**Background**
Survey crews map power lines, coasts and forests from sites without a runway. They need an unmanned hybrid survey aircraft: it rises and lands vertically on electric power, and cruises on a fixed wing with a petrol engine. We are a small plastics, wood and light-metal workshop.

**Goals**
- Carry 8 kg of customer payload besides the camera. All of it may hang on one pylon. Pylons fasten with two M6 screws, 84 mm apart.
- Fly for 5 hours at 30 m/s with that payload.
- Hover for 4 minutes per flight in total.
- Carry our 1.3 kg stabilised camera ball, 144 mm across, on four M4 screws on a 70 mm circle. It needs a free view ahead and down, and 50 mm of ground clearance when parked.
- Travel in a van: no piece over 2 m long when taken apart.

**Constraints**
- Take-off mass: 60 kg at most, fixed by our operating approval.
- Span: 5 m at most.
- Flight loads up to 3.8 g; touchdown at 1 m/s.
- Use from −20 to +40 °C in light rain. Dark surfaces reach 70 °C in the sun. Refuelling spills must do no harm.
- From outside, a person must be able to disable the lift drive and the engine separately, while the flight controls stay live.
- Loss of one control supply must not stop the control surfaces.
- Volume: 60 aircraft a year.
- Works cost of the airframe, without engine, motors, batteries, electronics and camera: 9,000 dollars at most.
- The workshop has no fibre lay-up, and its plastics printer takes nothing over 350 mm long.

# The design

Coordinates: x to port, y aft, z up, from the floor under the middle of the lift rotors. Sizes are in mm.

## What five hours and a vertical landing demand

1. **Separate lift and cruise drives.** Hover needs 60 × 9.81 = 588 N. At a lift-to-drag ratio of 10, cruise needs only 59 N. Tilting rotors would be sized for ten times their cruise thrust and need loaded hinges. The brief's petrol engine earns its place, too. On batteries the cruise would take 59 N × 30 m/s / 0.65 = 2.7 kW, or 13.6 kWh in 5 hours, which is 68 kg of cells at 200 Wh/kg. So four electric rotors lift, and a petrol pusher cruises.

2. **Fuel.** With 0.4 kW for the generator, the shaft gives 3.1 kW. At 0.45 kg/kWh, 5 hours take 7.0 kg of petrol. A 6 kW flat twin leaves power for climbing. Its rated 8 N m compares with about 5 N m for 3.1 kW at 6,000 rpm.

3. **Lift drives.** Each 786 rotor carries 147 N in hover and gives 260 N at full thrust, 1.8 times as much. Hover torque is 6 N m and the peak 10 N m. At 5,200 rpm that peak is 5.4 kW, inside the motor's 6 kW. Two 6900 bearings take the thrust directly, so there is no gearing. Hover draws 11 kW, or 210 A at 52 V. Using 80% of 22 Ah gives 22 × 0.8 / 210 × 60 = 5.0 minutes.

## Two booms for rotors and tail

4. **Layout.** Booms at x ±690 carry the rotors at y ±595 and run on to the tail. This leaves the stern free for the pusher. The inverted-V tail ties both booms and steers with two surfaces; a tailplane with twin fins would take an elevator and two rudders.

5. **Boom.** A 45 × 1.5 tube of 6061-T6 sees 260 N × 578 = 150 N m at the front saddle's pin. Its modulus of 2,157 mm³ gives 70 MPa. Even tripled beside the pin hole, that stays under the yield of about 240 MPa. The slot for the leads is turned 25° away from the top, off the most stressed wall.

## A wing that fits the van

6. **Split outside the booms, at x 740.** A split at the fuselage would leave panels over 2.1 m long. Here the longest piece, an outer wing with its joiner, runs from x 440 to 2,250: 1.81 m.

7. **Spar.** At 3.8 g half the wing lifts 1,118 N. Spread by chord, and without relief from the wing's own weight, that gives about 1,000 N m at the root fittings. The 40 × 2.5 tube of 7075-T6 has 2,600 mm³, so 385 MPa against about 480. A 35 tube of the same wall would reach 516 and fail. The 34.9 × 1.6 joiner carries about 440 N m at the split: 330 MPa. Where it ends, the 20 × 2 outer spar carries about 140 N m: 300 MPa. 7075-T6 bears both.

8. **Payload at the balance point.** Four milled rails hang on the spar at x ±250 and ±407, centred at y 12. The estimated balance point is at y 19, so loading hardly changes the pitch trim. All 8 kg on one inner rail makes 20 N m of roll, which the lift rotors balance with 14 N more on one side and 14 N less on the other.

9. **Control surfaces.** An aileron of 505 × 68 at 40 m/s, with a hinge coefficient of 0.3, needs 0.7 N m. The servo gives 2 N m, 4 at peak, through equal arms of 22. The smaller ruddervators need about 0.4 N m. The camera's own direct-drive motors turn pan and tilt.

## Shells without lay-up

10. **Formed sheet on a wooden skeleton.** Sixty aircraft a year do not pay for injection moulds of this size. Shells are vacuum-formed: 2.1 thick for the fuselage, 1.2 for wing and tail. The fuselage parts along its widest line, from which both sides lean in, so each half leaves its mould. Ribs, spruce stringers and plywood stiffeners divide the thin skins into narrow bays.

11. **PPSU only where petrol can run.** Hull, deck and centre wing are PPSU. Hatch, outer wings and tail are PC, which is cheaper but suffers from petrol. The cost aim decides this split.

12. **Room for heat.** PC grows 65 × 10⁻⁶/K, the aluminium spar about 23. Skins bonded at 40 °C and warmed to 70 are pressed with 30 × 42 × 10⁻⁶ × 2,300 = 2.9 MPa. Bonding at 20 °C would give 4.8. Ribs and stiffeners keep a 0.5 gap, filled with elastic polyurethane.

## Standing clear of camera and propeller

13. **Three feet.** A bent 7075 strip, 8 thick, forms the front legs. A fin with a 20 × 2 strut stands behind, on a rubber foot. The camera ball hangs 78 over the floor. At 1 m/s the rear foot should give about 13: its share of 38 kg then means 19 J and a peak near 2.9 kN. The strut's 113 mm² carry that at 26 MPa.

14. **Pusher of 560.** It clears the floor by 22 when upright. The engine is therefore started in the air, and stopped with its blades level before landing.

## Power that may fail once

15. **Two stops.** An arming plug in the deck opens the 52 V circuit; a switch beside it cuts ignition and fuel pump, but not yet the starter. Neither touches the control supplies.

16. **Two control supplies.** Power unit and power board feed the servos with 8 V through diodes, and each servo has its own fuse. Both also feed the autopilot with 5 V, again through diodes: if the power board alone did so, its failure would leave the servos without commands. Autopilot and radio draw 8 W, or 1.6 A; the power unit's 5 V outlet gives 3 A. While the engine stands, both supplies live on the one avionics battery.

17. **Leads.** Fuselage leads pass in grommets beside the lift battery, which lifts out past them. Phase leads and the tail's lead run inside the booms. Outer wings and tail connect through plugs in their joints. The petrol hose leaves the tank from the top, over the petrol.

## Making

- Shells and leading-edge laps: vacuum-formed; shells routed to outline.
- Frames, floors, ribs, stiffeners: laser-cut birch plywood with tenons and half-laps that locate them.
- Pods, fairings, tips, tail sockets, servo hatches: sintered PA12, which needs no tools. The boom fairing is split in two to fit the printer.
- Spars and booms: drawn tube, sawn, drilled and reamed; the main spar is bent slightly.
- Rails, saddles, beams, root fittings: milled from plate.
- Plates and horns: laser-cut aluminium. Front legs: laser-cut, bent soft, then hardened.
- Control surfaces: spruce strips, bevelled and routed.
- Tank: rotomoulded HDPE.
- Bought: engine, motors, controllers, rotors, servos, batteries, camera, autopilot, plugs and fasteners.

## Assembly and field service

1. Join frames, keels and floors; bond them into the hull.
2. Bolt on the front legs and bond in the rear one; fit tank, engine, camera, electronics and battery.
3. Build the centre wing on its spar, close its skins at 40 °C, and seat it on two dowels and two M8 screws.
4. Bolt each boom up with two M8 screws.
5. Slide in the outer wings; one M4 screw locks each.
6. Twist the tail halves 25° onto their booms, bolt them, and screw on the apex plate.
7. Close the deck, bond on the nose cover and close the hatch; the arming plug goes in last. Take the blades off for motor checks.

Servos come out with their hatches, and controllers with their panel.

## Check against the brief

- **Take-off mass 60 kg:** met by loading. The empty estimate is 43.3 kg with camera, leaving 8 kg of payload and 8.7 kg of petrol. Growth over 1.7 kg would cost endurance.
- **Payload, pylons:** met; each rail has two M6, 84 apart, and all 8 kg may hang on one inner rail. At 3.8 g they pull with 298 N, under 1 MPa on the rail's seat round the spar.
- **3.8 g:** to be tested. Spar and joiner hold by calculation, the spar with only a quarter in hand; joints and skins await the load test.
- **5 hours at 30 m/s:** to be tested; it rests on the assumed drag and fuel use.
- **Hover 4 minutes:** 5.0 calculated for a warm battery; to be tested. What it still gives for the landing after hours in air of −20 °C isn't shown; if that is too little, it needs a heater.
- **Span 5 m:** met, 4.5 m.
- **Pieces under 2 m:** met, 1.81 m; the booms are 1.75 m with blades removed.
- **Camera:** screw pattern and view met; clearance 78.
- **Touchdown at 1 m/s:** to be tested, once the bending of the front legs is calculated too.
- **Temperature:** to be tested. At 70 °C the skins come close to buckling: the limit of each bay must be calculated, and stiffeners added where it is too near.
- **Rain:** to be tested. **Petrol:** PPSU, HDPE and a sealed filler neck serve it; spill test to come.
- **Separate stops:** met for the lift drive, whose only 52 V feed runs through the arming plug. Missed for the engine: with its switch off, the power unit can still turn the pusher by the starter. The switch needs a second pole that blocks the starter.
- **Loss of one control supply:** met for the loss of either source; the other carries the servos' 6 A of flight and feeds the autopilot. Missed if the signal board where the sources meet fails, since it is single: it must be split in two, each half with both sources and enough surfaces to steer by, which has to be worked out. Missed, too, if the avionics battery fails while the engine stands, as in every take-off and landing, since both sources then live on it: each needs a battery of its own, behind a diode. The second one's 0.5 kg fits the 1.7 kg in hand; its place and its switching have to be worked out.
- **60 a year:** not shown; the hours that each aircraft takes in forming, printing and bonding are still to be added up. **No lay-up, 350 mm printer:** met; the longest print is 316.
- **Airframe cost:** not costed; parts and hours must be priced against the 9,000 dollars before release. Formed shells, limited PPSU and tool-free prints serve it.

Losing one lift rotor in hover loses the aircraft, which may fall on its crew. The flight manual therefore keeps everyone clear of the take-off and landing spot, and of the path between hover and cruise, for as long as the lift rotors turn. The distance is at least the greatest height flown there, plus what speed, wind and the three rotors still pulling can add, which is yet to be calculated. The model that follows still has the single signal board, the single avionics battery and the single-pole ignition switch. The board's split, the second battery, the starter's block, this distance, the airframe's pricing and the sway test below hold up the release.

The pusher passes the rear rotors' discs by only about 28, and a touch would throw broken blades. The sway of booms and engine must be measured at full thrust, and the pusher shortened if it could close that gap, at some cost in cruise thrust.

Accepted weakness: the airframe is heavier than carbon.

design.py (build123d, millimetres) builds the pieces and their assembly, and ends with product, the parts list, where each made piece names the folder of its shop programs. Its other words: bodies: what moves as one, the first standing still; joins: how the copies of a body hold; joints: a tree, each at 0 in the pose drawn; flexible: thin and springy; loops: pins that close a linkage; cables: drawn only; order: each copy with the way it comes from, and how far; show: about six seconds of the product at work; yearly: how many are made in a year; spec: the ratings, loads, sizes and flows of such a product; drives: what moves each axis; tools: tool points with their payload; balances: it walks, flies, swims or balances. Part 1 of 6:

FILE: design.py
"""Hybrid fixed-wing VTOL survey aircraft: four electric lift rotors, a petrol pusher and a camera ball.

x runs along the port wing, y aft and z up; the origin lies on the floor under the middle of the rotors.
"""

import math
from bisect import bisect
from functools import cache
from itertools import accumulate

from build123d import *


# ---------------------------------------------------------------- sizes

INCH = 25.4
GLUE = 0.1  # bond line
ELASTIC, PIP = 0.5, 8  # a bond line of polyurethane lets a skin grow with heat over its ribs and stiffeners; pips so long on their edges keep it open
LEAD = 0.5  # lead-in chamfer
SEAM = 0.4  # gap round hatches and covers
CLEAR = {2.2: 2.5, 2.9: 3.2, 3: 3.4, 4: 4.5, 5: 5.5, 6: 6.6, 8: 9}  # ISO 273 clearance holes
HEADS = {"Cap screw": {4: (7, 4), 5: (8.5, 5), 6: (10, 6), 8: (13, 8)}, "Button screw": {3: (5.7, 1.65), 4: (7.6, 2.2), 5: (9.5, 2.75), 6: (10.5, 3.3)}, "Tapping screw": {2.2: (4.2, 1.83), 2.9: (5.5, 2.41)}}
NUTS = {4: (7, 5)}  # across flats, height
WASHERS = {3: (3.2, 7, 0.5), 4: (4.3, 9, 0.8), 5: (5.3, 10, 1), 6: (6.4, 12, 1.6)}  # bore, diameter, thickness
WAVE_T = 0.5  # a wave washer, drawn flat
PEG_D = 4  # locating pins, bonded in
PILOT = {2.2: 1.8, 2.9: 2.4}  # for thread-forming screws in nylon
PITCH = {2.2: 1, 2.9: 1.3, 3: 0.5, 4: 0.7, 5: 0.8, 6: 1, 8: 1.25}

# Fuselage. Rows: y, half width, belly, widest line, top, fullness below and above the widest line
POD = [(-980, 6, 236, 242, 248, 2, 2), (-975, 12, 230, 243, 256, 2, 2), (-964, 22, 221, 246, 269, 2.1, 2), (-935, 43, 209, 257, 291, 2.2, 2),
       (-880, 74, 195, 276, 329, 2.4, 2), (-780, 115, 182, 311, 395, 2.9, 2.1), (-670, 143, 177, 343, 456, 3.8, 2.2), (-560, 156, 175, 365, 488, 5.2, 2.2),
       (-440, 156, 177, 377, 492, 6, 2.3), (-280, 150, 183, 383, 472, 6, 2.5), (-100, 144, 190, 384, 452, 6, 3), (60, 141, 197, 376, 446, 6, 3),
       (230, 133, 208, 367, 432, 5.5, 3), (330, 117, 219, 361, 414, 4.5, 2.9), (400, 88, 231, 352, 394, 3.6, 2.6)]
NOSE, STERN = POD[0][0], POD[-1][0]
LEAN = 0.12  # the sides lean in from the widest line, which makes a crease along it
RIM_GAP = 0.3  # each shell is trimmed so far short of the widest line
SHELL = 2.1
NOSE_FRAME, LEG_FRAME, MAIN_FRAME, REAR_FRAME, FIREWALL = (-756, 4), (-485, 6), (-233, 6), (282, 6), (371, 6)  # y of the middle, thickness
REAR_FRAME_TOP = 356
FLOOR_T, TENON, TENON_PLAY = 4, 24, 0.25
SHELF_Z, SHELF_T, SHELF_HALF, SHELF_TENON_X = 275, 6, 96, 60
FLOOR_Z, FLOOR_HALF, FLOOR_TENON_X = 199.5, 98, 52
TANK_FLOOR_HALF, TANK_TENON_X = 58, 25
CHOCK_L, CHOCK_H, CHOCK_T, THICK_CHOCK_T = 100, 18, 9, 22  # stop battery and tank fore and aft
CHEEK_X, CHEEK_Z, CHEEK_H, CHEEK_TENON_Z = 52, 288, 88, 24  # the two sides of the engine box
HARDPOINT_W, HARDPOINT_L, TWIN_L, TWIN_PITCH = 14, 18, 40, 22
HATCH_SCREWS = [(NOSE_FRAME[0] + 5, 38), (LEG_FRAME[0] + 4, 18), (FIREWALL[0] - 6, 16)]  # y, height over the widest line
TWIN_SCREW = (MAIN_FRAME[0], 18)
NOSE_SEAM = -757  # the cover ahead of it stays on with the probe
COAMING_LOW, COAMING_HIGH, COAMING_T, COAMING_RIB = 10, 8, 1.5, 6  # the lip inside the rim, under and over it
NOSE_LIP_Y, LAST_LIP_Y = -925, -124
PITOT_Z, PITOT_TIP, PITOT_D, STATIC_BACK = 322, -965, 6, 40  # the static holes lie so far behind the tip
WELL_Y, WELL_D = -662, 165  # the opening round the camera ball
INLET_Y, INLET_W, INLET_DEEP, INLET_WALL = (-292, -245), (40, 76), 8, 1.2  # the flush air inlet in the belly
DRAIN_D, DRAINS = 8, [(0, -530), (0, -768), (0, -215), (32, 293)]  # at the low point of each bay

# Legs
BOW_Y, BOW_W, BOW_TIP_W, BOW_T, BOW_R = -468, 44, 28, 8, 48
BOW_TOP, BOW_KNEE, BOW_SLOPE, BOW_LEG = 175.5, 108, 52, 179
BOW_BOLTS = (-48, -16, 16, 48)
BOW_BAR, BAR_BOLTS, BAR_THREAD = (138, 44, 17), (-60, -32, 32, 60), 10  # bolted through the leg frame
KEEL_T, KEEL_LOW, KEEL_SCREWS_Y, KEEL_TENON, KEEL_TENON_Z = 6, (181.5, 190.3), (-464, -444), 12, 212  # two keels lead the bar's twist to the main frame
SPACERS = {"Leg spacer": (20, 6.4, 5), "Motor spacer": (7, 4.3, 7), "Snubber spacer": (7, 4.3, 20), "Snubber washer": (20, 4.3, 1.5)}  # diameter, bore, length
FIN = [(0, 8.5, 296, 310, 326), (5, 10.2, 290, 310, 329), (36, 11.5, 274, 308, 331), (110, 12.5, 232, 302, 333), (170, 13.5, 207, 298, 334), (240, 14.5, 190, 295, 336)]  # z, half thickness, lead, thickest, trail
FOOT_H, FOOT_PEG = 36, 10  # the fin's tip is rubber of 70 Shore A, which gives about 13 in a landing at 1 m/s
STRUT_Y, STRUT_D, STRUT_WALL, STRUT_SEAT = 309, 20, 2, 26
STRUT_BLOCK_Z, STRUT_BLOCK_H, STRUT_FLANGES, STRUT_FLANGE_T, STRUT_WEB = 230, 30, (94, 54), 14, 12  # it spans the engine box
STRUT_BOLTS, FIREWALL_BOLTS = [(x, 251) for x in (-38, -18, 18, 38)], [(x, 239) for x in (-20, 0, 20)]

# Wing. A side of the section is a nose curve (control points in chords), then a straight flank: where it starts, and its slope
UPPER = (((0, 0), (0, 0.043), (0.09, 0.1), (0.26, 0.112)), 0.44, 0.6, 0.185)  # 14% thick with 3% of camber
LOWER = (((0, 0), (0, 0.027), (0.05, 0.048)), 0.17, 0.3, 0.0615)
SKIN, SKIN_BOND = 1.2, 0.15
SPAR_Y, SPAR_Z, SPAR_UP, KINK = 38, 385, 8, 120  # the spar's axis, its height over the chord, and where the dihedral begins
DIHEDRAL, INCIDENCE = 0.8, 3
ROOT_LEAD, ROOT_TRAIL, LEAD_SWEEP, TRAIL_SWEEP = -134, 293, 2.3, 3.65  # on the centre line, from the spar
ROOT_X, SPLIT_X, TIP_X = 100, 740, 2100
BLEND_X, BLEND_LEAD, BLEND_DEPTH = 260, 26, 0.7  # the root swells into the fuselage
TIP = [(2145, 6, 0, 0, 1), (2182, 24, 0, 2, 0.95), (2211, 56, 2, 6, 0.85), (2235, 118, 7, 15, 0.75), (2250, 182, 14, 28, 0.9)]  # x, lead set back, trail set back, rise, thickness
SPIGOT = 18
LIGHT_X, LIGHT_W, LIGHT_DEEP, LIGHT_Z = 2140, 40, 18, 2.5
SPAR_D, SPAR_WALL, SPAR_BEND_R = 40, 2.5, 1500
JOINER_D, JOINER_WALL, JOINER_X, JOINER_LEAD = 1.375 * INCH, 1.6, (440, 1350), 0.8
OUTER_SPAR_D, OUTER_SPAR_WALL, OUTER_SPAR_X = 20, 2, (1150, 2098)
SPAR_BUSH, SPAR_BUSH_X = (31.6, OUTER_SPAR_D + GLUE, 16), (1160, 1330)  # diameter, bore, length
DRAG_Y, DRAG_Z, DRAG_D, DRAG_WALL, DRAG_X = 140, 6.5, 16, 1.6, 68  # the rear spar
PIN_D, PIN_X, PIN_SEAT_D, KEY_L = 0.5 * INCH, (660, 965), 13, 20
INNER_RIBS = [(104, 6), (300, 4), (488, 4), (652, 4), (736, 6)]  # x, thickness
OUTER_RIBS = [(744, 6), (958, 4), (1150, 3), (1345, 4), (1550, 3), (1725, 3), (1900, 3)]
RIB_WEB = 5.5
RIB_PIPS, PIP_PITCH = (0.15, 0.3), 70  # in chords, with one more at the rib's end; along a stiffener
LEAD_WINDOW_Y, NOTCHED_WEB = 63, 13.5  # the outer ribs stay solid behind their leads, and over the lower stringers
LAP, LAP_T = 14, 0.8  # a strip inside each leading edge laps both skins
STRINGER = (5, 8)
# Length, and for each copy its skin (1 upper, -1 lower), its first x and its y
STRINGERS = {"Inner stringer": (546, [(1, 108, 46), (1, 108, 108)]), "Long stringer": (1332, [(1, 748, 38)]), "Lower stringer": (979, [(-1, 748, 26)]),
             "Short stringer": (404, [(1, 748, 102), (1, 1148, 76), (-1, 748, 90), (-1, 1323, 70)]), "Tip stringer": (251, [(-1, 1829, 26)])}
# Plywood strips on edge, from (x, y) to (x, y)
STIFFENERS = {"Inner": [((107, 33), (298, 33)), ((107, 94), (298, 94)), ((302, 33), (486, 33)), ((302, 94), (486, 94)), ((107, 165), (733, 159)), ((107, 224), (733, 203))],
              "Outer": [((747, 159), (1038, 159)), ((747, 202), (1038, 190))], "Tail": [((49, -197), (642, -114)), ((49, -150), (440, -96))]}
STIFFENER_T, BREATHER_D = 3, 3  # they tie both skins, and each cell between them breathes
LOW_STIFFENER_T, LOW_STIFFENER_TOP = 4, -1.5  # those between the wing's spars stay under the leads
SERVO_ARCH = (146, 246, 2)  # the rear stiffener bridges the tail's servo: from x, to x, up to z
PLUG_Y, PLUG_Z, PLUG_SIZE, PLUG_L = 62, 18, (30, 11), 18  # blind-mate plug between the panels
RAILS_X, RAIL_Y, RAIL_L, RAIL_T, RAIL_LOW, RAIL_PITCH = (250, 407), -25, 104, 12, -22, 84  # the payload hangs on these, at the balance point
VENT_X, VENT_Y, VENT_SIZE = 570, -4, (108, 18)
PANEL_Y, PANEL, PANEL_T, PANEL_SCREWS, PANEL_VENT_Y = 73, (140, 98), 1.5, (128, 80), -8  # carries and cools two speed controllers
ESC, ESC_Y, ESC_SCREW_X, ESC_PLUG, ESC_LEAD_Z = (104, 38, 17), 21, 44, (34, 11, 4.5), 11
COVERS, COVER, COVER_SCREW_X = [(352, 72), (1028, -62), (1031, 66)], (64, 22), 24  # inspection covers
FITTING_X, FITTING_T, FITTING_Z, DOWEL_Z, HOLD_Y, HOLD_T = 80, 20, 358, 372, 298, 16  # wing to fuselage: two 12 dowels and two M8
DOWEL_D, DOWEL_L, DOWEL_DEEP = 12, 30, 18
BOLT_BLOCK, BOLT_BLOCK_X = (44, 25, 20), 15
ANTENNA_Y, ANTENNA_BASE, ANTENNA_TOP = 33, (12, 28), 642

# Booms
BOOM_X, BOOM_Z, BOOM_D, BOOM_WALL, ROTOR_Y = 690, 329, 45, 1.5, 595
BOOM_ENDS = (-520, 645)
BOOM_SLOT, BOOM_SLOT_Y, BOOM_SLOT_TURN, PHASE_HOLE_D, PHASE_Y = (70, 11), 72.5, 25, 20, 31  # the slot faces inboard, off the most stressed wall
WING_SLOT, LINER_T = (15, 64), 0.8
SADDLES_Y, SADDLE_T, SADDLE_WALL = (-55, 122), 20, 3  # from the spar
BEAM_T, BEAM_LOW, BEAM_HIGH, BEAM_ENDS = 20, -19, 2, (-68, 151)
# Rows: y, half width, bottom, widest line, top, fullness below and above; from the boom's axis
FRONT_POD = [(-48, 6, -52, -34, -19, 3, 2.5), (-45, 17, -58, -33, -13, 4, 2.8), (-37, 31, -61, -32, -9, 6, 3.2), (-20, 44, -61, -30, -7, 7, 3.5), (0, 48, -61, -28, -5, 7, 3.5),
             (22, 45, -61, -24, 1, 6, 3.2), (45, 37, -55, -15, 12, 4, 2.8), (75, 29, -38, -3, 24.5, 2.6, 2.4), (110, 25, -27, 0, 24.5, 2.1, 2.1), (145, 23.8, -23.8, 0, 23.8, 2, 2)]
REAR_POD = [(-175, 23.8, -23.8, 0, 23.8, 2, 2), (-130, 26, -29, -1, 24.5, 2.1, 2.1), (-80, 33, -46, -8, 25.5, 2.8, 2.4), (-45, 41, -59, -18, 26, 5, 2.6), (-20, 46, -61, -22, 26.5, 7, 2.6),
            (0, 48, -61, -23, 27, 7, 2.6), (22, 44, -61, -20, 27, 6, 2.7), (40, 36, -58, -12, 26.5, 4.5, 2.7), (55, 28, -39, -4, 25.5, 2.8, 2.5), (75, 21.5, -24, 0, 22, 2.1, 2.1), (100, 18.2, -18.2, 0, 18.2, 2, 2)]
FAIRING = [(-215, 23.8, -23.8, 0, 23.8, 2, 2), (-170, 25.5, -25, 2, 27, 2.1, 2.1), (-125, 29, -27, 16, 42, 2.4, 2.4), (-75, 33, -28.5, 34, 62, 2.9, 3), (30, 35, -29, 36, 62, 2.9, 3),
           (140, 33, -28.5, 33, 56, 2.9, 3), (205, 30, -27, 22, 44, 2.5, 2.6), (255, 26.5, -25, 5, 30, 2.1, 2.2), (300, 23.8, -23.8, 0, 23.8, 2, 2)]  # y from the spar
FAIRING_SEAM = 25  # two prints, to fit the printer
POD_WALL, FAIRING_WALL = 2.2, 1.5
PLATE_D, PLATE_T, PLATE_TOP, PLATE_SCREWS = 82, 5, -24, (60, 40)
GILLS_X, GILL, AIRWAY_X, AIRWAY = (26.5, 32), (3.5, 24), 27, (14, 18)  # air goes in on top of each pod, and down through plate and motor
FRONT_PEG, REAR_PEG, SLEEVE_PEG_Y = (90, 32), (42, 26.2), 760  # from the rotor's axis and from the boom's
MOTOR_D, MOTOR_H, MOTOR_BOSS, MOTOR_PCD, SHAFT_D = 80, 47, 9, 50, 10  # motor base: 4 x M5 on a circle of 50
HUB_D, HUB_H, HUB_PCD, CLAMP_T = 42, 12, 30, 3  # rotor hub: 4 x M4 on a circle of 30
BLADE = [(12, 25, -12, 9, 2), (38, 27, -11, 8, 12), (72, 50, -13, 6, 25), (110, 70, -17, 5.5, 22), (170, 66, -17, 4.5, 17), (250, 52, -14, 3.5, 13),
         (330, 36, -9, 2.5, 10), (378, 23, -4, 1.8, 8), (393, 9, 3, 1.2, 8)]  # radius, chord, lead, thickness, pitch angle
SLEEVE_D, SLEEVE_WALL, SLEEVE_Y = 34, 2.9, (585, 800)
BOOM_BUSH = (BOOM_D - 2 * BOOM_WALL - GLUE, SLEEVE_D + GLUE, 60)
TAIL_BOOM_D, TAIL_BOOM_WALL, TAIL_BOOM_Y = 28, 1.5, (690, 1110)

# Tail
TAIL_Y, TAIL_SLOPE, TAIL_CHORD, TAIL_TAPER, TAIL_THICK = 1292, 40, 277, 0.205, 1.2
TAIL_SKIN_X, TAIL_CORNER, CROWN_R = (32, 660), 700, 80
TAIL_RIBS = [(300, 3), (530, 3)]
TAIL_COVER = (480, -96)  # an inspection cover under each half
TAIL_SPAR_D, TAIL_SPAR_WALL, TAIL_SPAR_Y, TAIL_SPAR_SWEEP, TAIL_SPAR_RUN = 10, 1, -193, 8, (19, 676)
SOCKET = [(990, 15.3), (1060, 19), (1160, 21), (1250, 15.5), (1306, 2.5)]  # y, radius
BAYONET_Y, BAYONET_TURN, BAYONET_D, BAYONET_W = 1092, 25, 4, 5  # each half twists onto its boom
TAIL_BOLT_Y, TAIL_BOLT_R = 1075, 20.5  # and is bolted through it
TAIL_PLUG_L, TAIL_LEAD_Y = 16, 1150
APEX, APEX_Y, APEX_T, APEX_SEAT, APEX_SCREWS = (56, 36), -96, 3, 3.5, (30, 18)

# Control surfaces: width behind the hinge, length, place of the middle from the horn, hinges from the middle, web's front and back, servo sunk by, range
AILERON = dict(width=68, length=505, middle=0, hinges=(-215, -75, 75, 215), web=(-22, -11), sunk=0, travel=20, edge=5.5, sweep=TRAIL_SWEEP, slopes=(UPPER[3], LOWER[3]))
RUDDER = dict(width=50, length=588, middle=131, hinges=(-260, -85, 85, 260), web=(-18, -7), sunk=10.5, travel=25, edge=4, sweep=0, slopes=(LOWER[3] * TAIL_THICK,) * 2)
AILERONS_X, RUDDER_X, SURFACE_GAP = (1299, 1808), 215, 2
HINGE_D, HINGE_L, NOTCH = 4, 20, (8, 4.5)
HORN_T, HORN_Y, ARM, ROD, EYE_W = 4, (8, 30), 22, 72, 5
SERVO, SERVO_FACE, SERVO_LUG_X, SERVO_LUGS, SERVO_LUG_Z = (37, 40, 20), -9, -18, (-14, 34), 5  # standard 40 x 20 case, lug holes on 48 x 10
BAY_X, BAY_Y, BAY_COVER, BAY_RING, BAY_OPENING, BAY_SCREWS, RING_T = -19, -62, (78, 64), (88, 72), (60, 59.5), (69, 52), 6

# Engine and fuel
ENGINE_Z, ENGINE_Y, MOUNT_PITCH, MOUNT_D, MOUNT_L, FLANGE_T = 302, 465, 80, 20, 15, 6  # engine mount: 4 x M6 on 80 x 80
T_NUT = (19, 1.5, 7.5, 5.5)  # flange and barrel: diameter and length of each
SHIELD, SHIELD_T, GENERATOR_HOLE, LOOM_X, LOOM_Z = (124, 112), 0.5, 80, 22, 368
PUSHER_Y, PUSHER_R, PUSHER_HUB, PUSHER_PCD, WASHER_T = 542, 280, (46, 20), 29, 4  # pusher hub: 10 pilot and 6 x M5
CYLINDER_STAGGER, EXHAUST_X, EXHAUST_Z, EXHAUST_BOLT_Y = 5, 47, -33, 24
THROTTLE_Z, THROTTLE_AXIS, THROTTLE_H, THROTTLE_BORE, THROTTLE_BOLT_Y = 42, 22, 42, 28, 26
TANK_Y, TANK_Z, TANK_TILT, TANK_WALL = 25, 209.5, 3.2, 3
TANK = [(-244, 108, 14, 86, 128), (-238, 118, 4, 86, 137), (-222, 123, 0, 86, 141), (0, 120, 0, 86, 128), (140, 116, 0, 86, 120), (222, 109, 0, 86, 115.5), (238, 103, 4, 86, 111), (244, 93, 14, 86, 102)]
FILLER, FILLER_D, FILLER_BORE, FILLER_TOP, FILLER_HOLE = (-44, -125), 36, 22, 258, 42  # the neck stands out of the deck
SENDER, OUTLET, TANK_PORT_D, TANK_FULLNESS = (44, -115, 139), (44, -60, 135), 10, (3.6, 5)  # both ports lie on top, over the petrol
TANK_STRAPS_Y, STRAP_W, STRAP_T = (-185, 190), 25, 1.5

BATTERY, BATTERY_Y, BATTERY_STRAP_Y = (180, 214, 105), -365.5, 56
SMALL_BATTERY, SMALL_BATTERY_Y = (136, 44, 40), -515
DAMPER_D, DAMPER_H, DAMPER_X, DAMPERS_Y = 15, 15, 80, (-730, -562)
SNUBBERS, SNUBBER_HOLE = [(72, -690), (-72, -690)], 11  # catch the camera plate 2 under its place
TRAY_T, TRAY_ENDS, CAMERA_PLATE_T = 2, (-744, -492), 3
POWER_BOARD, POWER_BOARD_Y, POWER_STANDOFF = (130, 76), -592, 10
SIGNAL_BOARD, SIGNAL_BOARD_Y, SIGNAL_STANDOFF = (120, 104), 115, 35
BOARD_T, BOARD_INSET = 1.6, 5
CARRIER_T, CARRIER_ENDS, CARRIER_SCREWS_Y, CARRIER_THREAD, CARRIER_NOTCH = 4, (54, 250), (65, 190), 11, (41, 74)
BUS, BUS_T, LUG_X, LUG_Y, FEED_X, FEED_Y, FEED_Z = (68, 25), 8, 26, 7, 12, 6, 352.5
BUSES = {"black": (102, 1.5, -1), "red": (144, 4.5, 1)}  # y, height over the carrier, side of the feed
BOX_HALF, BOX_ENDS, BOX_H, BOX_WALL, BOX_DIVIDE, BOX_SCREW_X = 50, (77, 160), 24.5, 1.5, 118, 40  # shuts each bar into a room of its own
FEED_PLUG, FEED_PLUG_Y, FEED_PLUG_Z, FEED_SCREW = (40, 16, 26), -26, 359, (27.5, 10)  # parts the wing from the fuselage
FEED_WIRE, POWER_WIRE, PHASE_WIRE = 8, 6, 4  # over the insulation: 4, 8 and 10 AWG in ETFE
GNSS_MAST, GNSS_D = 40, 56
BRACKET_X, BRACKET_W, BRACKET_TILT, BRACKET_LEG, BRACKET_REACH, BRACKET_T, BRACKET_SCREW_Z = -6, 76, 7, 38, 72, 2, 431
PAD, PAD_T, PAD_ROOM = (64, 62), 5, 3.9  # foam between the bracket and the deck: free, and squeezed
ARMING, ARMING_Y, ARMING_SCREW_Y, ARMING_COLLAR, IGNITION_X, MASTER_X = (22, 38), 40, 24, 10, -29, -12  # y along the bracket
LANE_X, UPPER_Z, LOWER_Z, SIDE_LANE, SIDE_Z = 104, 420, 346, 99, 260  # the harness passes the frames beside the lift battery, which lifts out past it
GROMMETS = {"Large grommet": (20, 16), "Small grommet": (14, 11)}  # hole, bore
TRAY_SLOT_Y, TRAY_HOLE = -635.5, (30, -543)
# Boxed units: length, width, height, screw size, half distance of their two screws
UNITS = {"Autopilot": (90, 46, 24, 3, 36), "Radio": (60, 36, 16, 3, 22), "Airspeed sensor": (30, 24, 12, 3, 9), "Rangefinder": (40, 16, 24, 3, 14),
         "Power unit": (110, 54, 32, 4, 44), "Charger": (80, 54, 32, 4, 30), "Fuse box": (96, 40, 18, 4, 38), "Engine controller": (60, 56, 22, 3, 22)}
FINNED, SINK_PITCH, SINK_DEPTH = ("Power unit", "Charger"), 8.5, 16  # their cases are heat sinks

# Camera
CAMERA_Y, CAMERA_Z, BALL_R, BALL_HALF, LENS_D, CAMERA_PCD = -676, 150, 72, 45, 42, 70  # camera base: 4 x M4
CAMERA_BASE_D, CAMERA_BASE_H, CAMERA_LOOK = 92, 20, 20


# ---------------------------------------------------------------- places

def spot(at, up=(0, 0, 1), x=None):
    """A place with its z along up."""
    return Location(Plane(at, x, up))


def other(at, flip="x"):
    """The same place on the other side, for a piece that is mirrored in its own flip axis, or is symmetric in it."""
    plane = Plane(at)
    origin, x, z = (Vector(-v.X, v.Y, v.Z) for v in (plane.origin, plane.x_dir, plane.z_dir))
    return spot(origin, z * (-1 if flip == "z" else 1), x * (-1 if flip == "x" else 1))


def both(*places, flip="x"):
    return [*places, *(other(at, flip) for at in places)]


def point(frame, *at):
    return (frame * Pos(*at)).position


def way(frame, *along):
    return point(frame, *along) - frame.position


def grid(length, width):
    return [(i * length / 2, j * width / 2) for i in (1, -1) for j in (1, -1)]


def circle(diameter, count, start=0):
    return [(diameter / 2 * math.cos(a), diameter / 2 * math.sin(a)) for a in (math.radians(start + 360 * k / count) for k in range(count))]


def tan(degrees):
    return math.tan(math.radians(degrees))


def face_of(frame, side):
    """The y of a frame's front (-1) or rear (1) face."""
    return frame[0] + side * frame[1] / 2


HERE = Pos()
DOWN, AFT, FORE, OUT, IN = Rot(180, 0, 0), Rot(-90, 0, 0), Rot(90, 0, 0), Rot(0, 90, 0), Rot(0, -90, 0)  # turn z to -z, +y, -y, +x and -x
ACROSS = Location(Plane.YZ)  # a rib or a beam: its x runs aft, its y up
HALF = Pos(KINK, SPAR_Y, SPAR_Z) * Rot(0, -DIHEDRAL, 0) * Pos(-KINK, 0, 0)  # the port wing: x along the spar's axis
CHORD = HALF * Rot(-INCIDENCE, 0, 0) * Pos(0, 0, -SPAR_UP)  # the same, with z = 0 in the plane of the chords
TAIL = Pos(-BOOM_X, TAIL_Y, BOOM_Z) * Rot(0, -TAIL_SLOPE, 0)  # the starboard tail panel: x up its trailing edge
BOOM = Pos(BOOM_X, 0, BOOM_Z)
PYLON = Pos(BOOM_X, SPAR_Y, BOOM_Z) * Rot(0, -DIHEDRAL, 0)  # the boom's axis under the spar, square to the wing
BEAM = HALF * Pos(point(HALF.inverse(), *PYLON.position).X, 0, 0)  # the spar's axis over the boom
PYLON_H = (BEAM.position - PYLON.position).length
DRAG = point(HALF.inverse() * CHORD, 0, DRAG_Y, DRAG_Z)  # the rear spar, from the main one
ENGINE = Pos(0, ENGINE_Y, ENGINE_Z)
FLANGE_Y = face_of(FIREWALL, 1) + SHIELD_T + MOUNT_L
TANK_AT = Pos(0, TANK_Y, TANK_Z) * Rot(TANK_TILT, 0, 0)
TRAY_Z = SHELF_Z + SHELF_T / 2 + DAMPER_H + TRAY_T
CAMERA_TOP = SHELF_Z - SHELF_T / 2 - DAMPER_H - CAMERA_PLATE_T
CARRIER_LOW = FITTING_Z - CARRIER_T
UNITS_AT = {"Autopilot": Pos(0, -664, TRAY_Z), "Radio": Pos(30, -718, TRAY_Z), "Airspeed sensor": Pos(-38, -712, TRAY_Z), "Rangefinder": Pos(0, -590, CAMERA_TOP) * DOWN,
            "Power unit": Pos(52, face_of(LEG_FRAME, -1), 243) * FORE, "Charger": Pos(-64, face_of(LEG_FRAME, -1), 243) * FORE,
            "Fuse box": Pos(0, face_of(MAIN_FRAME, -1), FEED_Z) * FORE, "Engine controller": spot((-CHEEK_X - FLOOR_T / 2, 322, 294), (-1, 0, 0), (0, -1, 0))}
PUMP_AT, FILTER_AT = (spot((CHEEK_X + FLOOR_T / 2, y, z), (1, 0, 0), (0, 0, 1)) for y, z in ((352, 293), (320, 297)))
CAN_SCREW = 10
GNSS_AT = [Pos(-72, -660, TRAY_Z), Pos(0, 222, FITTING_Z)]


def unit_screws(name, thickness=0):
    """The two screws that come through a plate into a unit's base."""
    return [UNITS_AT[name] * Pos(side * UNITS[name][4], 0, -thickness) * DOWN for side in (1, -1)]


def board_holes(size):
    return grid(size[0] - 2 * BOARD_INSET, size[1] - 2 * BOARD_INSET)


# ---------------------------------------------------------------- plain features

def rod(d, z0, z1, at=HERE):
    """A cylinder along the z of a place."""
    return at * Solid.make_cylinder(d / 2, abs(z1 - z0), Plane.XY.offset(min(z0, z1)))


def block(x0, x1, y0, y1, z0, z1):
    return Solid.make_box(x1 - x0, y1 - y0, z1 - z0, Plane((x0, y0, z0)))


def cut(*solids):
    add(list(solids), mode=Mode.SUBTRACT)


def turned(*outline):
    """Revolves a closed outline of (radius, z) about z."""
    with BuildPart() as part:
        with BuildSketch(Plane.XZ):
            with BuildLine():
                Polyline(*outline, close=True)
            make_face()
        revolve(axis=Axis.Z)
    return part.part


def tube(d, wall, length, holes=()):
    with BuildPart() as part:
        with BuildSketch():
            Circle(d / 2)
            Circle(d / 2 - wall, mode=Mode.SUBTRACT)
        extrude(amount=length)
        if holes:
            cut(*holes)
    return part.part


def bush(d, bore, length, lead=LEAD):
    r, b = d / 2, bore / 2
    return turned((b + lead, 0), (r, 0), (r, length - lead), (r - lead, length), (b + lead, length), (b, length - lead), (b, lead))


def holes(d, *places):
    """Round holes in the sketch in hand."""
    with Locations(*places):
        Circle(d / 2, mode=Mode.SUBTRACT)


def peg_hole(at, length):
    """For a locating pin that goes in against the z of a place."""
    return rod(PEG_D + GLUE, -length, 1, at)


def windows(length, width, radius, *places):
    with Locations(*places):
        RectangleRounded(length, width, radius, mode=Mode.SUBTRACT)


def opening(at, length, width, radius):
    """A rounded outline, flat in a skin's plane, under a place on that skin."""
    x = way(at, 1, 0, 0)
    with BuildSketch() as sketch:
        with Locations(Pos(at.position.X, at.position.Y) * Rot(0, 0, math.degrees(math.atan2(x.Y, x.X)))):
            if length == width == 2 * radius:
                Circle(radius)
            else:
                RectangleRounded(length, width, radius)
    return sketch.sketch.face()


def round_opening(at, d):
    return opening(at, d, d, d / 2)


def pierce(faces, z0=-60, z1=60):
    cut(*(Solid.extrude(Pos(0, 0, z0) * face, (0, 0, z1 - z0)) for face in faces))


def mirrored(part):
    return mirror(part, Plane.YZ)


# ---------------------------------------------------------------- sculpted bodies

def through(rows, at):
    """The row at any station, on curves that pass through the given rows and never overshoot them."""
    rates = [[(v - u) / (b[0] - a[0]) for u, v in zip(a, b)] for a, b in zip(rows, rows[1:])]
    slopes = [rates[0], *([2 * p * q / (p + q) if p * q > 0 else 0 for p, q in zip(a, b)] for a, b in zip(rates, rates[1:])), rates[-1]]
    k = min(max(bisect([r[0] for r in rows], at) - 1, 0), len(rows) - 2)
    h = rows[k + 1][0] - rows[k][0]
    t = (at - rows[k][0]) / h
    return [(1 + 2 * t) * (1 - t) ** 2 * a + t * (1 - t) ** 2 * h * p + t * t * (3 - 2 * t) * b + t * t * (t - 1) * h * q for a, b, p, q in zip(rows[k], rows[k + 1], slopes[k], slopes[k + 1])]


def inside(rows, y, wall):
    """The row at y, drawn in by a wall that is measured square to the surface."""
    row, before, after = through(rows, y), through(rows, y - 0.5), through(rows, y + 0.5)
    for k, sign in ((1, -1), (2, 1), (4, -1)):
        row[k] += sign * wall * math.hypot(1, after[k] - before[k])
    return row


def arch_points(row, side, lean, count):
    """Half of a section, above (1) or below (-1): evenly spaced points from one end of the widest line over the crown to the other."""
    y, half, low, mid, top, below, above = row
    high, fullness = (top - mid, above) if side > 0 else (low - mid, below)
    turns = [k * math.pi / 200 for k in range(201)]
    rise = [math.sin(t) ** (2 / fullness) if 0 < k < 200 else 0 for k, t in enumerate(turns)]
    fine = [((half - lean * abs(high) * r) * math.copysign(abs(math.cos(t)) ** (2 / fullness), math.cos(t)), y, mid + high * r) for t, r in zip(turns, rise)]
    run = [0, *accumulate(math.dist(a, b) for a, b in zip(fine, fine[1:]))]
    spots = [(bisect(run, s := run[-1] * k / count) - 1, s) for k in range(1, count)]
    return [Vector(*p) for p in (fine[0], *([a + (b - a) * (s - run[i]) / (run[i + 1] - run[i]) for a, b in zip(fine[i], fine[i + 1])] for i, s in spots), fine[-1])]


def arch(points, side, lean):
    ways = [Vector(-lean, 0, way * side).normalized() * (points[1] - points[0]).length for way in (1, -1)]
    return Edge.make_spline(points, ways, parameters=list(range(len(points))), scale=False)


def even_wall(rows, y, side, wall, lean, count):
    """An arch's points, drawn in by a wall that is the same all round and along the body."""
    points = arch_points(through(rows, y), side, lean, count)
    along = [Vector(-lean, 0, side), *(b - a for a, b in zip(points, points[2:])), Vector(-lean, 0, -side)]
    normals = [Vector(v.Z, 0, -v.X).normalized() * side for v in along]
    near = [(wall * math.cos(a), arch_points(through(rows, y + wall * math.sin(a)), side, lean, count)) for a in map(math.radians, range(-72, 73, 12))]
    return [p - n * max(reach + (p - others[k]).dot(n) for reach, others in near) for k, (p, n) in enumerate(zip(points, normals))]


def ring(row, lean=0, count=12):
    return Wire([arch(arch_points(row, side, lean, count), side, lean) for side in (-1, 1)])


def body(rows, stations, wall=0):
    return Solid.make_loft([ring(inside(rows, y, wall)) for y in stations])


def spaced(start, end, count, power=1):
    """Stations from start to end; a power over 1 crowds them at the start."""
    return [start + (end - start) * (k / count) ** power for k in range(count + 1)]


def crowded(start, end, count):
    """Stations from start to end that lie closer at both ends."""
    return [start + (end - start) * (1 - math.cos(math.pi * k / count)) / 2 for k in range(count + 1)]


@cache
def pod_half(side, start, end, wall=0, base=None):
    """The fuselage above (1) or below (-1) its widest line. With a wall: the room inside, which runs on past the rim to base."""
    sections = []
    first = start + wall if start == NOSE else start - bool(wall)
    stations = [first + (end - first) * (1 - math.cos(math.pi * t)) / (1 - math.cos(math.pi * 0.9)) for t in spaced(0, 0.9, 40)] if end - start > 1000 else spaced(first, end, 28, 1.7 if start == NOSE else 1)
    stations[-1] += bool(wall)
    for y in stations:
        points = even_wall(POD, y, side, wall, LEAN, 24) if wall else arch_points(through(POD, y), side, LEAN, 24)
        half, _, z = points[0]
        if wall:
            low = base or z - side * 4
            foot = half + LEAN * abs(low - z)
            closing = Wire.make_polygon([points[0], (foot, y, low), (-foot, y, low), points[-1]], close=False).edges()
        else:
            closing = [Edge.make_line(points[0], points[-1])]
        sections.append(Wire([arch(points, side, LEAN), *closing]))
    return Solid.make_loft(sections)


def pod_width(y, z, wall=0):
    _, half, low, mid, top, below, above = inside(POD, y, wall)
    crown, fullness = (top, above) if z > mid else (low, below)
    return (half - LEAN * abs(z - mid)) * (1 - ((z - mid) / (crown - mid)) ** fullness) ** (1 / fullness)


def on_pod(y, rise):
    """A place on the port side of hatch or deck, with z square to the surface and x in the plane of the frames."""
    z = through(POD, y)[3] + rise
    normal = Vector(1, pod_width(y - 0.5, z) - pod_width(y + 0.5, z), pod_width(y, z - 0.5) - pod_width(y, z + 0.5))
    return spot((pod_width(y, z), y, z), normal, Vector(0, 1, 0).cross(normal))


def on_crown(x, y):
    """A place on top of hatch or deck, with z square to the surface."""

    def top(x, y):
        low, high = through(POD, y)[3:5]
        for _ in range(30):
            z = (low + high) / 2
            low, high = (z, high) if pod_width(y, z) > abs(x) else (low, z)
        return low

    along = Vector(1, 0, top(x + 0.5, y) - top(x - 0.5, y))
    return spot((x, y, top(x, y)), along.cross(Vector(0, 1, top(x, y + 0.5) - top(x, y - 0.5))), along)


HATCH_AT, TWIN_AT = [on_pod(*screw) for screw in HATCH_SCREWS], on_pod(*TWIN_SCREW)
TWIN_SCREWS = [TWIN_AT * Pos(0, side * TWIN_PITCH / 2, 0) for side in (-1, 1)]


# ---------------------------------------------------------------- aerofoils

def bezier(points, t):
    """The point at t and the direction there."""
    while len(points) > 2:
        points = [(a[0] + (b[0] - a[0]) * t, a[1] + (b[1] - a[1]) * t) for a, b in zip(points, points[1:])]
    (y0, z0), (y1, z1) = points
    return (y0 + (y1 - y0) * t, z0 + (z1 - z0) * t), (y1 - y0, z1 - z0)


def nose_curve(profile, lead, trail, thick):
    nose, helper, start, slope = profile
    return [(lead + u * (trail - lead), v * thick * (trail - lead)) for u, v in (*nose, *((u, slope * (1 - u)) for u in (helper, start)))]


def side_edges(x, profile, sign, lead, trail, thick=1, out=0, stop=0):
    """One side of the section at x, from the nose to stop ahead of the trailing edge. out: 0 is the skin's inner face, SKIN its outer one."""
    control, points, ways = nose_curve(profile, lead, trail, thick), [], []
    steps = spaced(0, 1, 10, 1.3)
    for t in steps:
        (y, z), (dy, dz) = bezier(control, t)
        size = math.hypot(dy, dz)
        points.append(Vector(x, y - out * dz / size, sign * (z + out * dy / size)))
        ways.append(Vector(0, dy, sign * dz) * (len(control) - 1))
    slope = profile[3] * thick
    end = (x, trail - stop, sign * (slope * stop + out * math.hypot(1, slope)))
    return [Edge.make_spline(points, [ways[0], ways[-1]], parameters=steps, scale=False), Edge.make_line(points[-1], end)]


def height(profile, lead, trail, thick, y):
    """How far the skin's inner face lies from the chord at y."""
    control = nose_curve(profile, lead, trail, thick)
    if y >= control[-1][0]:
        return profile[3] * thick * (trail - y)
    low, high = 0, 1
    for _ in range(30):
        t = (low + high) / 2
        low, high = (t, high) if bezier(control, t)[0][0] < y else (low, t)
    return bezier(control, low)[0][1]


def wing(x, sign):
    """Profile, lead, trail and thickness of the wing's upper (1) or lower (-1) side at x."""
    blend = max((BLEND_X - x) / (BLEND_X - ROOT_X), 0) ** 2
    lead, trail = ROOT_LEAD + x * tan(LEAD_SWEEP), ROOT_TRAIL - x * tan(TRAIL_SWEEP)
    swollen = lead - BLEND_LEAD * blend
    return (UPPER, swollen, trail, (trail - lead) / (trail - swollen)) if sign > 0 else (LOWER, swollen, trail, 1 + BLEND_DEPTH * blend)


def tail(x, sign):
    return LOWER, -(TAIL_CHORD - TAIL_TAPER * x), 0, TAIL_THICK


def edges_of(panel, x, sign, out=0, stop=0):
    profile, *rest = panel(x, sign)
    return side_edges(x, profile, sign, *rest, out, stop)


def foil(panel, x, out=SKIN, stop=0):
    upper, lower = (edges_of(panel, x, sign, out, stop) for sign in (1, -1))
    return Wire([*upper, Edge.make_line(upper[1] @ 1, lower[1] @ 1), *lower])


def skin(panel, sign, stations):
    """Each face has three strips: up to the thickest line, from there to the flank, and the flank."""
    sections, crest = [], 0.57 if panel(stations[0], sign)[0] == UPPER else 0.66
    for x in stations:
        outer, inner = ([nose.trim(0, crest), nose.trim(crest, 1), flank] for nose, flank in (edges_of(panel, x, sign, out) for out in (SKIN, 0)))
        sections.append(Wire([*outer, Edge.make_line(outer[2] @ 1, inner[2] @ 1), *inner, Edge.make_line(inner[0] @ 0, outer[0] @ 0)]))
    return Solid.make_loft(sections)


def on_skin(x, y, sign):
    """A place on the inner face of the wing's upper (1) or lower (-1) skin, with z square to it and upward."""
    z = lambda x, y: sign * height(*wing(x, sign), y)
    along = Vector(1, 0, z(x + 0.5, y) - z(x - 0.5, y))
    return spot((x, y, z(x, y)), along.cross(Vector(0, 1, z(x, y + 0.5) - z(x, y - 0.5))), along)


INNER_STATIONS = spaced(ROOT_X, SPLIT_X - GLUE, 20)
OUTER_STATIONS, TAIL_STATIONS = spaced(SPLIT_X + GLUE, TIP_X, 20), spaced(*TAIL_SKIN_X, 10)
PANEL_AT = on_skin(VENT_X, PANEL_Y, -1)
ESC_SEAT = PANEL_AT * Pos(0, 0, 0.05)
COVERS_AT = [on_skin(x, y, -1) * Pos(0, 0, 0.1 if y > 0 else 1.1) for x, y in COVERS]
TAIL_COVER_AT = Pos(*TAIL_COVER, 0.1 - height(*tail(TAIL_COVER[0], -1), TAIL_COVER[1])) * Rot(math.degrees(math.atan(LOWER[3] * TAIL_THICK)), 0, 0)
BEAM_IN_CHORD = CHORD.inverse() * BEAM


def rim_curve(side):
    """The widest line seen from the side, where the shells are trimmed; hatch and deck stand a little over the hull."""
    stations = [NOSE + (STERN - NOSE) * (1 - math.cos(math.pi * t)) / 2 for t in spaced(0, 1, 36)]
    points = [Vector(y, through(POD, y)[3] + side * RIM_GAP) for y in stations]
    ends = [a + (a - b).normalized() * 6 for a, b in (points[:2], points[:-3:-1])]
    return Edge.make_spline([ends[0], *points, ends[1]])


def saddle_curve(sign, clear=1.0):
    """Where hull (-1) or deck (1) is cut away for the wing, seen from the side; it runs out into the rim behind the trailing edge."""
    points = []
    for share in spaced(0, 1, 24, 2):
        x = KINK
        for _ in range(4):
            section = wing(x, sign)
            y = section[1] + share * (section[2] - section[1])
            at = point(CHORD, x, y, sign * height(*section, y))
            x = pod_width(at.Y, at.Z, SHELL) - 0.5
        points.append(Vector(at.Y, at.Z))
    along = [Vector(0, sign), *(b - a for a, b in zip(points, points[2:])), points[-1] - points[-2]]
    points = [p + Vector(-v.Y, v.X).normalized() * sign * (SKIN + clear) for p, v in zip(points, along)]
    return Edge.make_spline([*points, points[-1] + Vector(24, -5.7 if sign > 0 else -0.3)])


def beyond(curve, sign):
    """What lies under (1) or over (-1) such a curve, right across the fuselage."""
    away = Vector(0, -sign * 200)
    with BuildSketch() as sketch:
        with BuildLine():
            add(curve)
            Polyline(curve @ 1, curve @ 1 + away, curve @ 0 + away, curve @ 0)
        make_face()
    return Solid.extrude(ACROSS * Pos(0, 0, -200) * sketch.sketch.face(), (400, 0, 0))


def wedge(kind):
    """A control surface's half angle, nose radius and reach behind the hinge."""
    upper, lower = (math.atan(slope / math.cos(math.radians(kind["sweep"]))) for slope in kind["slopes"])
    half = (upper + lower) / 2
    return math.degrees(half), kind["width"] * math.sin(half) + SKIN, kind["width"] * math.cos(half)


def bay(panel, kind, x):
    """A place on the hinge line at the horn: x along the hinge, y aft along the lower flank."""
    half, radius, reach = wedge(kind)
    lower = math.degrees(math.atan(kind["slopes"][1] / math.cos(math.radians(kind["sweep"]))))
    return Pos(x, panel(x, 1)[2], 0) * Rot(0, 0, -kind["sweep"]) * Rot(lower, 0, 0) * Pos(0, -reach, radius - SKIN)


def servo_axis(kind):
    z = -wedge(kind)[1] + 2.6 + SERVO[2] / 2 - kind["sunk"]
    return Pos(0, -math.sqrt(ROD**2 - z**2), z)


def bay_floor(kind):
    """The middle of the servo's opening, on the skin's inner face."""
    return Pos(BAY_X, BAY_Y, SKIN - wedge(kind)[1])


def hinge_places(kind, shift=0):
    return [Pos(kind["middle"] + x + shift, 0, 0) * Rot(-wedge(kind)[0], 0, 0) for x in kind["hinges"]]


AILERON_BAYS, RUDDER_BAY = [bay(wing, AILERON, x) for x in AILERONS_X], bay(tail, RUDDER, RUDDER_X)
AILERON_PITCH = (AILERON_BAYS[1].position - AILERON_BAYS[0].position).length


def surface_cut(panel, kind, first, last):
    """The corners of the skins' cut-out for the control surfaces between two bays, from the root outward."""
    ends = [kind["middle"] + side * (kind["length"] / 2 + SURFACE_GAP) for side in (-1, 1)]
    corners = [point(first, ends[0], kind["width"] + 10, 0), point(first, ends[0], -kind["edge"], 0), point(last, ends[1], -kind["edge"], 0), point(last, ends[1], kind["width"] + 10, 0)]
    return [(p.X, p.Y) for p in corners]


def cut_out(corners, radius=2):
    with BuildSketch() as sketch:
        with BuildLine():
            FilletPolyline(*corners, radius=radius, close=True)
        make_face()
    return sketch.sketch.face()


AILERON_CUT, RUDDER_CUT = surface_cut(wing, AILERON, *AILERON_BAYS), surface_cut(tail, RUDDER, RUDDER_BAY, RUDDER_BAY)


# ---------------------------------------------------------------- fuselage

def inlet_outline(wider):
    (front, rear), (narrow, wide) = INLET_Y, INLET_W
    return cut_out([(-narrow / 2 - wider, front - wider), (narrow / 2 + wider, front - wider), (wide / 2 + wider, rear + wider), (-wide / 2 - wider, rear + wider)], 3)


def hull_openings():
    """The bow's bolts clamp spacers, and leave the hull free."""
    spacers = [round_opening(Pos(x, BOW_Y), SPACERS["Leg spacer"][0] + 0.5) for x in BOW_BOLTS]
    return [round_opening(Pos(0, WELL_Y), WELL_D), round_opening(Pos(0, STRUT_Y), STRUT_D + 1), inlet_outline(0), *spacers, *(round_opening(Pos(*at), DRAIN_D) for at in DRAINS)]


FILLER_AT = TANK_AT * Pos(*FILLER, FILLER_TOP)
COLLAR_AT = on_crown(*list(point(FILLER_AT, 0, 0, -10))[:2])
BRACKET_AT = Pos(BRACKET_X, face_of(MAIN_FRAME, 1), through(POD, face_of(MAIN_FRAME, 1))[4] - SHELL - PAD_ROOM) * Rot(-BRACKET_TILT, 0, 0)
ARMING_AT = BRACKET_AT * Pos(FEED_X - BRACKET_X, ARMING_Y)
SWITCHES_AT = {name: BRACKET_AT * Pos(x - BRACKET_X, ARMING_Y) * Rot(0, 0, 90) for name, x in (("Ignition switch", IGNITION_X), ("Master switch", MASTER_X))}


def deck_openings():
    """For the filler's grommet, the arming socket and the two switches"""
    raised = Pos(0, 0, PAD_ROOM)
    return [round_opening(COLLAR_AT, FILLER_HOLE), opening(ARMING_AT * raised, *ARMING, 3), *(round_opening(at * raised, 12) for at in SWITCHES_AT.values())]


HATCH_HOLES, DECK_HOLES = both(*HATCH_AT[:2], TWIN_SCREWS[0]), both(TWIN_SCREWS[1], HATCH_AT[2])
HATCH_START, HATCH_END, DECK_START = NOSE_SEAM + SEAM / 2, MAIN_FRAME[0] - SEAM / 2, MAIN_FRAME[0] + SEAM / 2


def shell(side, start, end):
    return pod_half(side, start, end) - pod_half(side, start, end, SHELL) - beyond(rim_curve(side), side)


@cache
def make_hull():
    with BuildPart() as hull:
        add(shell(-1, NOSE, STERN))
        cut(beyond(saddle_curve(-1), -1))
        pierce(hull_openings(), 150, 260)
    return hull.part


@cache
def make_hatch():
    with BuildPart() as hatch:
        add(shell(1, HATCH_START, HATCH_END))
        cut(*(rod(CLEAR[4], -6, 3, at * Rot(0, 0, 90)) for at in HATCH_HOLES))
    return hatch.part


@cache
def make_deck():
    with BuildPart() as deck:
        add(shell(1, DECK_START, STERN))
        cut(beyond(saddle_curve(1), 1))
        pierce(deck_openings(), 420, 500)
        cut(*(rod(CLEAR[4], -6, 3, at) for at in DECK_HOLES))
    return deck.part

def coaming(start, end, play):
    """A ribbed lip that is bonded inside the hull's port rim, and stands up inside the cover with a play."""
    face, sections = SHELL + 2 * GLUE, []
    back = face + 0.2 + COAMING_T
    outline = [(-COAMING_LOW, face), (2 * RIM_GAP, face), (3 * RIM_GAP, SHELL + play), (COAMING_HIGH, SHELL + play), (COAMING_HIGH, back),
               (-2, back), (-2, back + COAMING_RIB), (-2 - COAMING_T, back + COAMING_RIB), (-2 - COAMING_T, back), (-COAMING_LOW, back)]
    for y in spaced(start, end, 12):
        rim = through(POD, y)[3]
        sections.append(Wire.make_polygon([(pod_width(y, rim + rise, wall), y, rim + rise) for rise, wall in outline]))
    return Solid.make_loft(sections)


COAMINGS = [(face_of(NOSE_FRAME, 1), face_of(LEG_FRAME, -1)), (face_of(LEG_FRAME, 1), face_of(MAIN_FRAME, -1)), (face_of(MAIN_FRAME, 1), LAST_LIP_Y)]


@cache
def make_port_coaming(number):
    start, end = COAMINGS[number - 1]
    return coaming(start + 2 * GLUE, end - 2 * GLUE, SEAM)


def make_starboard_coaming(number):
    return mirrored(make_port_coaming(number))


@cache
def make_nose_cover():
    """Bonded into the hull by its two lips."""
    lip = coaming(NOSE_LIP_Y, face_of(NOSE_FRAME, -1) - 2 * GLUE, -SHELL / 2)
    with BuildPart() as cover:
        add(shell(1, NOSE, NOSE_SEAM - SEAM / 2))
        add([lip, lip.mirror(Plane.YZ)])
        cut(rod(PITOT_D + SEAM, PITOT_TIP, NOSE_SEAM, Pos(0, 0, PITOT_Z) * AFT))
    return cover.part


BELLY = [inside(POD, y, SHELL + 2 * GLUE)[2] for y in INLET_Y]
INLET_AT = Pos(0, INLET_Y[0], BELLY[0]) * Rot(math.degrees(math.atan2(BELLY[1] - BELLY[0], INLET_Y[1] - INLET_Y[0])), 0, 0) * Pos(0, -INLET_Y[0], 0)


@cache
def make_belly_inlet():
    """A ramp on a flange, inside the hull; it is open at the back, and lets air to the lift battery."""
    front, rear = INLET_Y
    ramp = lambda lift: Plane(Pos(0, front, lift) * Rot(math.degrees(math.atan2(INLET_DEEP, rear - front)), 0, 0))
    with BuildPart() as inlet:
        extrude(inlet_outline(INLET_WALL), amount=2 * INLET_DEEP, dir=(0, 0, 1))
        split(bisect_by=ramp(INLET_WALL + 0.3), keep=Keep.BOTTOM)
        extrude(inlet_outline(6), amount=INLET_WALL, dir=(0, 0, 1))
        cut(Solid.extrude(inlet_outline(0), (0, 0, 2 * INLET_DEEP)).split(ramp(0.3), Keep.BOTTOM))
        cut(block(-INLET_W[1] / 2 + 6, INLET_W[1] / 2 - 6, rear - 1, rear + 2, INLET_WALL, INLET_DEEP))
    return inlet.part


def frame_outline(frame):
    """The fuselage's inside, where it is narrowest over the frame's thickness; x across and y up."""
    rows = [inside(POD, face_of(frame, side), SHELL + GLUE) for side in (-1, 1)]
    row = [0, *(pick(a[k] for a in rows) for k, pick in ((1, min), (2, max))), through(POD, frame[0])[3], min(a[4] for a in rows) - 0.5, min(a[5] for a in rows), min(a[6] for a in rows) - 0.03]
    return Face(FORE.inverse() * ring(row, LEAN, 20))


def mortises(z, x, high=FLOOR_T):
    with Locations((x, z), (-x, z)):
        Rectangle(TENON + TENON_PLAY, high + TENON_PLAY, mode=Mode.SUBTRACT)


def hardpoint_notches(at):
    across = way(at, 1, 0, 0)
    for side in (1, -1):
        with Locations(Pos(side * at.position.X, at.position.Z) * Rot(0, 0, side * math.degrees(math.atan2(across.Z, across.X)))):
            Rectangle(HARDPOINT_W + 2 * GLUE, 2 * (HARDPOINT_W + 8), mode=Mode.SUBTRACT)


def seen_from_behind(places):
    return [(at.position.X, at.position.Z) for at in places]


def tank_floor_z(frame):
    return TANK_Z - FLOOR_T / 2 + (frame[0] - TANK_Y) * tan(TANK_TILT)


def cheek_mortises():
    with Locations(*((x, CHEEK_Z + z) for x, z in grid(2 * CHEEK_X, 2 * CHEEK_TENON_Z))):
        Rectangle(FLOOR_T + TENON_PLAY, TENON + TENON_PLAY, mode=Mode.SUBTRACT)


# Where the harness passes a frame
PASSES = {LEG_FRAME: {"Large grommet": [(LANE_X, UPPER_Z), (-LANE_X, LOWER_Z)]},
          MAIN_FRAME: {"Large grommet": [(LANE_X, UPPER_Z), (-LANE_X, LOWER_Z)], "Small grommet": [(LANE_X, LOWER_Z)]},
          FIREWALL: {"Small grommet": [(LOOM_X, LOOM_Z), (-LOOM_X, LOOM_Z)]}}


def grommet_holes(frame):
    for name, places in PASSES[frame].items():
        holes(GROMMETS[name][0], *places)


@cache
def make_nose_frame():
    with BuildPart() as frame:
        with BuildSketch():
            add(frame_outline(NOSE_FRAME))
            windows(140, 56, 24, (0, 236))
            windows(110, 38, 17, (0, 362))
            holes(10 + GLUE, (0, PITOT_Z))
            mortises(SHELF_Z, SHELF_TENON_X, SHELF_T)
            hardpoint_notches(HATCH_AT[0])
        extrude(amount=NOSE_FRAME[1] / 2, both=True)
    return frame.part


BAR_TOP, KEEL_X = FLOOR_Z - FLOOR_T / 2, (BOW_BAR[0] + KEEL_T) / 2
BAR_SCREWS = [(x, BAR_TOP - BOW_BAR[2] / 2) for x in BAR_BOLTS]
KEEL_HOOK = face_of(MAIN_FRAME, -1) - 18  # where a keel comes up through the floor


@cache
def make_leg_frame():
    with BuildPart() as frame:
        with BuildSketch():
            add(frame_outline(LEG_FRAME))
            windows(168, 146, 46, (0, 372))
            grommet_holes(LEG_FRAME)
            holes(CLEAR[4], *seen_from_behind(unit_screws("Power unit") + unit_screws("Charger")))
            holes(10, (SIDE_LANE, SIDE_Z), (-SIDE_LANE, SIDE_Z))
            holes(CLEAR[6], *BAR_SCREWS)
            mortises(SHELF_Z, SHELF_TENON_X, SHELF_T)
            mortises(FLOOR_Z, FLOOR_TENON_X)
            hardpoint_notches(HATCH_AT[1])
        extrude(amount=LEG_FRAME[1] / 2, both=True)
    return frame.part


BRACKET_SCREWS = [(BRACKET_X + side * 26, BRACKET_SCREW_Z) for side in (1, -1)]


@cache
def make_main_frame():
    with BuildPart() as frame:
        with BuildSketch():
            add(frame_outline(MAIN_FRAME))
            windows(180, 90, 30, (0, 268))
            windows(2 * FEED_X + 18, 16, 7, (0, FEED_Z))
            grommet_holes(MAIN_FRAME)
            holes(18 + GLUE, (FITTING_X, DOWEL_Z), (-FITTING_X, DOWEL_Z))
            holes(CLEAR[4], *seen_from_behind(unit_screws("Fuse box")), *BRACKET_SCREWS)
            mortises(FLOOR_Z, FLOOR_TENON_X)
            mortises(tank_floor_z(MAIN_FRAME), TANK_TENON_X, FLOOR_T + 0.4)
            with Locations((KEEL_X, KEEL_TENON_Z), (-KEEL_X, KEEL_TENON_Z)):
                Rectangle(KEEL_T + TENON_PLAY, KEEL_TENON + TENON_PLAY, mode=Mode.SUBTRACT)
            hardpoint_notches(TWIN_AT)
        extrude(amount=MAIN_FRAME[1] / 2, both=True)
    return frame.part


BLOCK_SCREWS = [(side * FITTING_X + x, FITTING_Z - BOLT_BLOCK[2] / 2 - 2) for side in (1, -1) for x in (BOLT_BLOCK_X, -BOLT_BLOCK_X)]


@cache
def make_rear_frame():
    with BuildPart() as frame:
        with BuildSketch():
            add(frame_outline(REAR_FRAME))
            with Locations((0, REAR_FRAME_TOP + 50)):
                Rectangle(300, 100, mode=Mode.SUBTRACT)
            windows(92, 40, 10, (0, REAR_FRAME_TOP))
            windows(64, 30, 12, (0, 310))
            holes(CLEAR[5], *BLOCK_SCREWS)
            holes(CLEAR[6], *STRUT_BOLTS)
            mortises(tank_floor_z(REAR_FRAME), TANK_TENON_X, FLOOR_T + 0.4)
            cheek_mortises()
        extrude(amount=REAR_FRAME[1] / 2, both=True)
    return frame.part


MOUNTS = [(x, ENGINE_Z + z) for x, z in grid(MOUNT_PITCH, MOUNT_PITCH)]


@cache
def make_firewall():
    with BuildPart() as wall:
        with BuildSketch():
            add(frame_outline(FIREWALL))
            holes(GENERATOR_HOLE, (0, ENGINE_Z))
            holes(T_NUT[2] + GLUE, *MOUNTS)
            holes(CLEAR[5], *FIREWALL_BOLTS)
            grommet_holes(FIREWALL)
            cheek_mortises()
            hardpoint_notches(HATCH_AT[2])
        extrude(amount=FIREWALL[1] / 2, both=True)
    return wall.part


@cache
def make_heat_shield():
    with BuildPart() as shield:
        with BuildSketch():
            RectangleRounded(*SHIELD, 20)
            holes(GENERATOR_HOLE, (0, 0))
            holes(CLEAR[6], *grid(MOUNT_PITCH, MOUNT_PITCH))
        extrude(amount=SHIELD_T / 2, both=True)
    return shield.part


def tenoned(front, rear, half, tenon_x, shorter=0):
    """A plate between two frames, with two tenons at each end; y as in the aircraft."""
    y0, y1 = face_of(front, 1) + shorter, face_of(rear, -1) - shorter
    with Locations((0, (y0 + y1) / 2)):
        Rectangle(2 * half, y1 - y0)
    for frame, y in ((front, y0), (rear, y1)):
        with Locations((tenon_x, y), (-tenon_x, y)):
            Rectangle(TENON, 2 * frame[1] - 1)


DAMPERS = [(side * DAMPER_X, y) for side in (1, -1) for y in DAMPERS_Y]


@cache
def make_shelf():
    with BuildPart() as shelf:
        with BuildSketch():
            tenoned(NOSE_FRAME, LEG_FRAME, SHELF_HALF, SHELF_TENON_X)
            holes(110, (0, CAMERA_Y))
            windows(110, 90, 20, (0, -556))
            holes(CLEAR[4], *DAMPERS, *SNUBBERS)
        extrude(amount=SHELF_T / 2, both=True)
    return shelf.part


@cache
def make_battery_floor():
    with BuildPart() as floor:
        with BuildSketch():
            tenoned(LEG_FRAME, MAIN_FRAME, FLOOR_HALF, FLOOR_TENON_X)
            windows(20, STRAP_W + 4, 1.5, *((x, BATTERY_Y + y) for x, y in grid(BATTERY[0] + 20, 2 * BATTERY_STRAP_Y)))
            windows(120, 80, 20, (0, BATTERY_Y))
            windows(KEEL_T + 1, 2 * (MAIN_FRAME[0] - KEEL_HOOK + 1), 0.4, (KEEL_X, MAIN_FRAME[0]), (-KEEL_X, MAIN_FRAME[0]))
        extrude(amount=FLOOR_T / 2, both=True)
    return floor.part


TANK_FLOOR_AT = TANK_AT * Pos(0, -TANK_Y, -FLOOR_T / 2)
